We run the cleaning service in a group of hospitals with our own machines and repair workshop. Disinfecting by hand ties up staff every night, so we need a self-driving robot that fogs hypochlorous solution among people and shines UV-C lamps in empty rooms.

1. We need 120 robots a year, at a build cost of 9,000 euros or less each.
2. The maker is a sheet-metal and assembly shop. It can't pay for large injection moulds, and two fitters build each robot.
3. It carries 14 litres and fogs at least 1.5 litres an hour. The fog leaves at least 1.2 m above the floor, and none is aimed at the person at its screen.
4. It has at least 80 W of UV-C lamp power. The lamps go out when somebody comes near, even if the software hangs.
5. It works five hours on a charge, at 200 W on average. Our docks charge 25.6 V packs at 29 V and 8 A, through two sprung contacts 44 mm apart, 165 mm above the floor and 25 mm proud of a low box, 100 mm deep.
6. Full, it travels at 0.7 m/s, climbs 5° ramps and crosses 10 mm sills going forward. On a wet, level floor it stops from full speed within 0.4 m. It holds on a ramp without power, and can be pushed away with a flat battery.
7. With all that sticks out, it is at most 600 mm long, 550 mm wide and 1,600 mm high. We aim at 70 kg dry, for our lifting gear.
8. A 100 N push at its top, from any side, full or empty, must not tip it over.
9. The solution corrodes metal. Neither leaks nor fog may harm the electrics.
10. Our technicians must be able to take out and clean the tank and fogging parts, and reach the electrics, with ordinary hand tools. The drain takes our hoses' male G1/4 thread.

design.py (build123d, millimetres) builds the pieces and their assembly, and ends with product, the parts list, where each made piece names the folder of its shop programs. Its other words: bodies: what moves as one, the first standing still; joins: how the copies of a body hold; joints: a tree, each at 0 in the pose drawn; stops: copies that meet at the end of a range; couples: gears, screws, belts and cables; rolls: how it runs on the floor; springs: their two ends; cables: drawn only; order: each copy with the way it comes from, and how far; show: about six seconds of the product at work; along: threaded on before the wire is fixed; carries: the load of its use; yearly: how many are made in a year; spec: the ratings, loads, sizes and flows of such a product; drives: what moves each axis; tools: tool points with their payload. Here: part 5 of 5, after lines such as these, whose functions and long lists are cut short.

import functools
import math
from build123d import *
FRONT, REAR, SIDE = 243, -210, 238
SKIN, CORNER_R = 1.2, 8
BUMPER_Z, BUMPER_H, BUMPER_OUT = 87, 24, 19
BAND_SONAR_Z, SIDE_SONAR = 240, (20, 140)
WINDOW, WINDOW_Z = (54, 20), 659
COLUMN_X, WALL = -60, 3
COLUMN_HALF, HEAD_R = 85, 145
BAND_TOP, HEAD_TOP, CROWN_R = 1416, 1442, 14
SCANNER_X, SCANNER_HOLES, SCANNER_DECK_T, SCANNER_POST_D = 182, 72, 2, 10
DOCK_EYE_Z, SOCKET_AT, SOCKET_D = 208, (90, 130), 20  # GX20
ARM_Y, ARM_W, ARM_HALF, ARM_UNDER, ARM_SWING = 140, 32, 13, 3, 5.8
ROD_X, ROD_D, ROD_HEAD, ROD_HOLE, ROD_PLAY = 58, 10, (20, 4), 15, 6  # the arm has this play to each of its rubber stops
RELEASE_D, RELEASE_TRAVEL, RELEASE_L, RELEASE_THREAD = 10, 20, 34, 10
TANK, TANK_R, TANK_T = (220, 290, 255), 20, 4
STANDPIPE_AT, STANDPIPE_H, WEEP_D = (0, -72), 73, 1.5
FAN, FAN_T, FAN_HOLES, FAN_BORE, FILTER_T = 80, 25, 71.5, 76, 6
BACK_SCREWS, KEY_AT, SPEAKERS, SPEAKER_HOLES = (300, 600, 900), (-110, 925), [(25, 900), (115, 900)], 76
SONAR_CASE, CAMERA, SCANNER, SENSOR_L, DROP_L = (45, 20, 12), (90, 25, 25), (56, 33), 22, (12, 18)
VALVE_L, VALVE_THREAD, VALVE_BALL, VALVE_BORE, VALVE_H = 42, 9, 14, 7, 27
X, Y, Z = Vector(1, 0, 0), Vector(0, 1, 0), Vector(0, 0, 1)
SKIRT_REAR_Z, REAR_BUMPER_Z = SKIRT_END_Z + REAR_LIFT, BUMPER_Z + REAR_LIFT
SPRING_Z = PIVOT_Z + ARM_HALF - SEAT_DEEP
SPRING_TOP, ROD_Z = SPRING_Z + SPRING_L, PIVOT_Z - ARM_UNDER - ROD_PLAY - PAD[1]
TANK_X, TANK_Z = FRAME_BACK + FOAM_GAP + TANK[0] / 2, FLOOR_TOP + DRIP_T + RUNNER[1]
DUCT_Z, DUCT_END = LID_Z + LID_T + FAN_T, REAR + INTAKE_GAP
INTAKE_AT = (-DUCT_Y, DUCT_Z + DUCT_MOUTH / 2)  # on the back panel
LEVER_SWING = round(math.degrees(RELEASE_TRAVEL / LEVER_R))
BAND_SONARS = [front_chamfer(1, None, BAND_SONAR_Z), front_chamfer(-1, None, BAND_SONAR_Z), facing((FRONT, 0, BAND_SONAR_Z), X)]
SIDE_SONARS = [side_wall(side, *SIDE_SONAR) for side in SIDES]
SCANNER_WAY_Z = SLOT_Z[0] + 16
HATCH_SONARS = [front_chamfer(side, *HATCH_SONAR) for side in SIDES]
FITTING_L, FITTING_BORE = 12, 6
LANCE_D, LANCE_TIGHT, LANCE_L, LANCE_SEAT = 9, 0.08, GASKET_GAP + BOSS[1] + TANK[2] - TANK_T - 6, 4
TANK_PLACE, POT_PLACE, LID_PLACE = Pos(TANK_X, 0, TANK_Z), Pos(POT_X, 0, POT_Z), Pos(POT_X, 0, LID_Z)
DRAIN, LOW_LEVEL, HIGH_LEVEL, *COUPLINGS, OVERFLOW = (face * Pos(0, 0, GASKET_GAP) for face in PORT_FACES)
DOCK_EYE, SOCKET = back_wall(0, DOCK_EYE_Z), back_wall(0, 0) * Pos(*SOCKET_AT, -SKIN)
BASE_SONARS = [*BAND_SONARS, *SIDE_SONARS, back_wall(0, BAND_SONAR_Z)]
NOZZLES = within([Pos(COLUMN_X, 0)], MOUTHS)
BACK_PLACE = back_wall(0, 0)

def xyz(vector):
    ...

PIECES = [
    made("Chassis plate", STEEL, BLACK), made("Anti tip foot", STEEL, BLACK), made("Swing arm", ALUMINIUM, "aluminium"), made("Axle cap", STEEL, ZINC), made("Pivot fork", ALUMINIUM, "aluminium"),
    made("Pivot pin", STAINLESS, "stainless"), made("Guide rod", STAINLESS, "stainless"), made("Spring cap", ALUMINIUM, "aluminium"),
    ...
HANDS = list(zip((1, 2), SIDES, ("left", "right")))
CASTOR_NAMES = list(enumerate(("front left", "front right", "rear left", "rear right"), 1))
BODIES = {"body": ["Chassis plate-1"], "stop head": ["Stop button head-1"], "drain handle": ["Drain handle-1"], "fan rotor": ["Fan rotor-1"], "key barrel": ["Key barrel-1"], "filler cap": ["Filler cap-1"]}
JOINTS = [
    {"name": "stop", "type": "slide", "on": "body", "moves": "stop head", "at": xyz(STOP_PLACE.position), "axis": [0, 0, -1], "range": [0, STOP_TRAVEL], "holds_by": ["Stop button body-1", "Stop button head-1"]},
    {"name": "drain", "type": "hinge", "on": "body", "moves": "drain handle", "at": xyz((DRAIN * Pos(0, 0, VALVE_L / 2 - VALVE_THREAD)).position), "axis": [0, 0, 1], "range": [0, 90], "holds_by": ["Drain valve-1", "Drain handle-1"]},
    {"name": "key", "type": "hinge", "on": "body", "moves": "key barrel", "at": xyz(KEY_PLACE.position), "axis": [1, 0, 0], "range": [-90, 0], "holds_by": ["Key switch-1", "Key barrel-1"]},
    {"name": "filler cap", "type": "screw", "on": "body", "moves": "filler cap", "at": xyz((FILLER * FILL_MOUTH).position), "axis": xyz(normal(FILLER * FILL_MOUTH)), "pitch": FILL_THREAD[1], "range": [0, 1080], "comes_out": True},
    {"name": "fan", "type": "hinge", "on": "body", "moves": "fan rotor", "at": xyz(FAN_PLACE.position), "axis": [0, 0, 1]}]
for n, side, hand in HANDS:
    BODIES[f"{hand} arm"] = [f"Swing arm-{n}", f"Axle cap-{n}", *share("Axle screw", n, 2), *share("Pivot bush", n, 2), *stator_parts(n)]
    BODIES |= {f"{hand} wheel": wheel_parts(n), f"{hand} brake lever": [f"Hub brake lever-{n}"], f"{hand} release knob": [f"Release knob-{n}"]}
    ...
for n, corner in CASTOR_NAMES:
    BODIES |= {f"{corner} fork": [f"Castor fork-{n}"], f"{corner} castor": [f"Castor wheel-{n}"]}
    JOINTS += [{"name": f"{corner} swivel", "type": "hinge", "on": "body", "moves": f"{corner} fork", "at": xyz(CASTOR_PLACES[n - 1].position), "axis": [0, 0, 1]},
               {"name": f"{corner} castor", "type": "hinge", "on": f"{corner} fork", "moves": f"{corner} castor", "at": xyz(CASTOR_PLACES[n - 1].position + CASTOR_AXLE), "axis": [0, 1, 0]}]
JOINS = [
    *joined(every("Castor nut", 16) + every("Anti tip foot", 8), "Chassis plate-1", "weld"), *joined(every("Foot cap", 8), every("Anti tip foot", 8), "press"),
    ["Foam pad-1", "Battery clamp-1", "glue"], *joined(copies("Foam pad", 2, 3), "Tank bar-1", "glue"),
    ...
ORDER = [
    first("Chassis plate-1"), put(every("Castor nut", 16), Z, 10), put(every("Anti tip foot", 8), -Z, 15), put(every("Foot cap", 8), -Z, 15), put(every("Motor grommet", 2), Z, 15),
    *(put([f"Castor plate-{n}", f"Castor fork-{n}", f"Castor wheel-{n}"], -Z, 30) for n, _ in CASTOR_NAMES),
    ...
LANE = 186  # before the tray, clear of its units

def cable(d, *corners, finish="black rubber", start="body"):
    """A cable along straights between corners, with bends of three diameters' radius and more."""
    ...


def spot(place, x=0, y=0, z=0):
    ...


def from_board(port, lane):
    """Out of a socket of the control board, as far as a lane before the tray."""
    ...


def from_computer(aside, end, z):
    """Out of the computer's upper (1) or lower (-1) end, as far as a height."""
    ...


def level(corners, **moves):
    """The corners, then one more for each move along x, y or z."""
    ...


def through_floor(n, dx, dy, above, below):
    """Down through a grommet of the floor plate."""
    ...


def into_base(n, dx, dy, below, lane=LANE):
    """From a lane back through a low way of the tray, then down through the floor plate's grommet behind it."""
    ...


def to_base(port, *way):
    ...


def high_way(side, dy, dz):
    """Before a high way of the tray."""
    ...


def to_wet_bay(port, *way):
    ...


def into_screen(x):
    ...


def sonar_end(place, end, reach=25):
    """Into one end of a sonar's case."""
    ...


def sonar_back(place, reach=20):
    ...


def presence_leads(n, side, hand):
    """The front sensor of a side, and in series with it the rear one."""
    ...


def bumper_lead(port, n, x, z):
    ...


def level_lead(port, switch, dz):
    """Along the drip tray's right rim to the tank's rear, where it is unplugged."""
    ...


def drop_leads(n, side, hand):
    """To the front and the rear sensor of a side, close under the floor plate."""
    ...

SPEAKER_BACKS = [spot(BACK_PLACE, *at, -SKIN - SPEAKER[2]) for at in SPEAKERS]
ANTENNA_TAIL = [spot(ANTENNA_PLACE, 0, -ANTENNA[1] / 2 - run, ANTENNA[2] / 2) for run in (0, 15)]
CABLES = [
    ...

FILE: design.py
    cable(3, *level(to_wet_bay("fan", -1, -3, -8), x=62, y=-65, z=DUCT_Z - FAN_T / 2, y2=-FAN / 2)),
    # Computer: supply, RS-485 link, screen, antenna, camera, scanner and speakers
    cable(4, *level(from_board("computer", 170), z=560), *from_computer(-68, 1, 535)[::-1]),
    cable(4, *level(from_board("link", 170), z=560), *from_computer(-58, 1, 535)[::-1]),
    cable(4, *from_board("screen", 185), (185, -135, 720), (200, -110, 795), *into_screen(-95)),
    cable(5, *from_computer(-12, 1, 535), *level([(205, -82, 562)], z=790), *into_screen(-70)),
    cable(3, *from_computer(-50, 1, 535), *level([(212, -120, 562)], z=770), *level(ANTENNA_TAIL, z=850)[::-1]),
    cable(4, *from_computer(48, 1, 535), *level([(198, -22, 562)], z=WINDOW_Z, x=FRONT - SKIN - CAMERA[2])),
    cable(4, *from_computer(-40, -1, 345), *into_base(2, 10, -2, 228, 155), (113, -40, SCANNER_WAY_Z), (113, 0, SCANNER_WAY_Z), (SCANNER_X - SCANNER[0] / 2, 0, SCANNER_WAY_Z)),
    cable(3, *from_computer(70, 1, 535), (208, 0, 562), (208, 0, 740), *level([high_way(-1, 1, 0)], x=-128, z=SPEAKERS[1][1], y=-SPEAKERS[1][0]), SPEAKER_BACKS[1]),
    cable(3, SPEAKER_BACKS[1] + Y * 10, SPEAKER_BACKS[1] + (20, 10, 0), SPEAKER_BACKS[0] + X * 20, SPEAKER_BACKS[0]),
    # Sonar bus: hatch, band, round the skirt, and the dock receiver
    cable(3, *level(from_board("hatch sonar", LANE), z=630), *sonar_back(HATCH_SONARS[1])),
    cable(3, *sonar_end(HATCH_SONARS[1], 1, 15)[::-1], (226, -100, 690), (226, 100, 690), *sonar_end(HATCH_SONARS[0], -1, 15)),
    cable(3, *level(from_board("band sonar", LANE), z=300), *through_floor(3, 6, 0, 275, 236), *sonar_back(BAND_SONARS[2])),
    *(cable(3, *sonar_end(BAND_SONARS[2], side, 100)[::-1], *sonar_end(BAND_SONARS[n - 1], -side, 25)) for n, side, _ in HANDS),
    cable(3, *to_base("skirt sonar", 2, 6, -8, 238), (85, -185, 238), (85, -229, 200), *sonar_end(SIDE_SONARS[1], 1, 42)),
    *(cable(3, *sonar_end(SIDE_SONARS[n - 1], side, 60)[::-1], (-62, side * 229, BAND_SONAR_Z), (-160, side * 226, BAND_SONAR_Z), (-200, side * 186, BAND_SONAR_Z), *sonar_end(BASE_SONARS[5], -side, 60)) for n, side, _ in HANDS),
    cable(3, *level(to_base("dock", 2, -2, -10, DOCK_EYE_Z), y=-146, x=-130), *level([(-172, -100, DOCK_EYE_Z)], y=0), spot(DOCK_EYE, z=-SENSOR_L)),
    # Presence, drop sensors, bumpers and float switches, each lead with a plug of its own
    *(lead for hand in HANDS for lead in presence_leads(*hand) + drop_leads(*hand)),
    bumper_lead("front edge", 2, FRONT, BUMPER_Z), bumper_lead("rear edge", 1, REAR - SKIN, REAR_BUMPER_Z),
    level_lead("low level", LOW_LEVEL, -3), level_lead("high level", HIGH_LEVEL, 3)]

product = {
    "name": "Mist and UV-C disinfection robot",
    "yearly": 120,
    "pieces": {name: entry for piece in PIECES for name, entry in piece.items()},
    "bodies": BODIES,
    "joins": JOINS,
    "joints": JOINTS,
    "stops": [{"joint": f"{hand} arm", "at": k * ARM_SWING, "between": [f"Swing arm-{n}", f"{pad}-{n}"]} for n, _, hand in HANDS for k, pad in ((1, "Bump sleeve"), (-1, "Rebound pad"))],
    "couples": [{"follows": f"{hand} brake lever", "drive": f"{hand} release", "ratio": LEVER_SWING / RELEASE_TRAVEL, "cable": True} for *_, hand in HANDS],
    "springs": [{"copy": f"Suspension spring-{n}", "from": [f"{hand} arm", [ROD_X, side * ARM_Y, SPRING_Z]], "to": ["body", [ROD_X, side * ARM_Y, SPRING_TOP]]} for n, side, hand in HANDS],
    "rolls": {"along": [1, 0, 0], "wheels": [[f"{hand} wheel", f"Tyre-{n}"] for n, _, hand in HANDS] + [[f"{corner} castor", f"Castor wheel-{n}"] for n, corner in CASTOR_NAMES]},
    "drives": [{"joint": f"{hand} wheel", "by": [f"Hub motor stator-{n}", f"Hub motor rotor-{n}"], "rated": 5.5, "peak": 14, "speed": 900, "brake": True} for n, _, hand in HANDS]
    + [{"joint": "fan", "by": ["Fan frame-1", "Fan rotor-1"], "rated": 0.004, "peak": 0.008, "speed": 18000, "brake": False}],
    "tools": [{"on": "Tank-1", "at": [TANK_X, 0, TANK_Z + TANK[2] / 2], "payload_kg": 14}],
    "carries": [{"on": ["Tank-1"], "newtons": 140}],

    # Rails. Pack 25.6 V (20 to 29), outlet with 40 A fuse: to the contactor (50 A), and through it to the servo driver (2 x 15 A) and both hub motors with their encoders.
    # Pack, outlet with 20 A fuse: to the converter, which the key turns on and which gives the control board 24 V at up to 15 A. Nothing is on mains.
    # Logic rail 24 V, 3 A fuse: computer 15 W (it feeds scanner, camera and speakers, and reaches the board by RS-485), screen 6 W, the 5 V 1 A regulator, and the stop loop.
    # Stop loop 24 V: both closed contacts of the stop button feed the coils of the contactor and of the brake, mist and lamp relays. A stop cuts drives and loads and lets the brakes fall in.
    # The microcontroller switches the coils' other ends: it drops them when the computer falls silent, and after a stop waits for a reset on the screen.
    # Brakes 24 V 0.85 A, 2 A fuse, behind their relay, by the driver's brake terminals and the motor cables; a suppressor diode lets them fall in within 40 ms. The key, held in its third position, bridges that relay.
    # Without power, the two knobs at the back draw the brakes off by hand; each lever's switch then inhibits the driver.
    # Mist 24 V, 7.5 A fuse, behind its relay, a low-side switch each: atomiser 4.6 A and, behind a 2 A fuse, pump 0.3 A and fan 0.1 A.
    # Lamps 24 V 4.6 A, 7.5 A fuse, between a low-side switch and a relay that either presence loop opens without software; the microcontroller reads both back.
    # 5 V rail: microcontroller, sonar bus with the dock receiver (RS-485), presence loops, bumpers, drop sensors and float switches. A broken lead reads as tripped.
    # The front bumper and drop sensors gate the driver's forward enable without software, the rear ones its reverse enable; a turn on the spot takes both.
    # A trip at an end that is asked for takes away both enables. The brake relay holds only while one of the two is on, so a trip drops the brakes.
    # The driver gives 0.8 m/s only forward, and only while the scanner's output says that 0.6 m before the robot are free; it stops from that in 0.3 m on a wet floor.
    # Otherwise it creeps at 0.1 m/s and stops in 9 mm, within a bumper's stroke.
    # Beyond 2.5 degrees the tilt switch holds the driver to 0.05 m/s downhill, without software; a broken lead reads as tilted.
    # A charger's plug bridges the socket's pilot pins, which takes away both enables; the pack's charger-present output takes away reverse, so that it can only leave its dock.
    # The pack tells its charge, current and warnings on the sonar bus.
    # Mist and lamps never run together: either gives about 200 W with the drives, 5 hours on 80 % of the pack. The contacts or the socket charge it at 29 V and 8 A.
    "cables": CABLES,
    "order": ORDER,
    "show": [{"move": {"roll": 700, "fan": 1080}, "seconds": 1.5}, *({"move": {"roll": roll, "fan": 2 * roll, "left arm": lift, "right arm": lift}, "seconds": 0.5} for roll, lift in ((900, 3), (1100, 0))),
             {"light": True, "seconds": 1}, {"move": {"roll": 1000, "fan": 2880} | {f"{corner} swivel": 180 for _, corner in CASTOR_NAMES}, "seconds": 1}, {"move": {"roll": 300, "fan": 3960}, "seconds": 1.5}],
    "spec": {
        "grams": 70000,
        "size": [None, None, HEAD_TOP], "volts": 25.6, "watts": 200, "run_hours": 5, "mates": [["Drain valve-1", "G1/4"]],
        "loads": [{"on": "Column-1", "newtons": 100, "way": [1, 0, 0], "at": [COLUMN_X - HEAD_R, 0, BAND_TOP - 5]}],  # it is pushed by its head
        "flows": [
            {"of": "air", "bar": 0.001, "in": xyz(spot(BACK_PLACE * Pos(*INTAKE_AT), 4, 0, 2)), "out": xyz(spot(NOZZLES[2], z=-6)), "bore": 3},
            {"of": "water", "bar": 0.1, "in": xyz(spot(COUPLINGS[0], z=3 - LANCE_L)), "out": xyz(spot(COUPLINGS[2], z=2 - FITTING_L)), "bore": 5},
            {"of": "water", "bar": 0.01, "in": xyz(spot(POT_PLACE, *STANDPIPE_AT, STANDPIPE_H - 3)), "out": xyz(spot(COUPLINGS[1], z=2 - FITTING_L)), "bore": 5},
            {"of": "water", "bar": 0.03, "in": xyz(spot(DRAIN, z=2 - VALVE_THREAD)), "out": xyz(spot(DRAIN, z=VALVE_L - VALVE_THREAD - 2)), "open": {"drain": 90}, "shut": {"drain": 0}, "bore": 6}]},
}
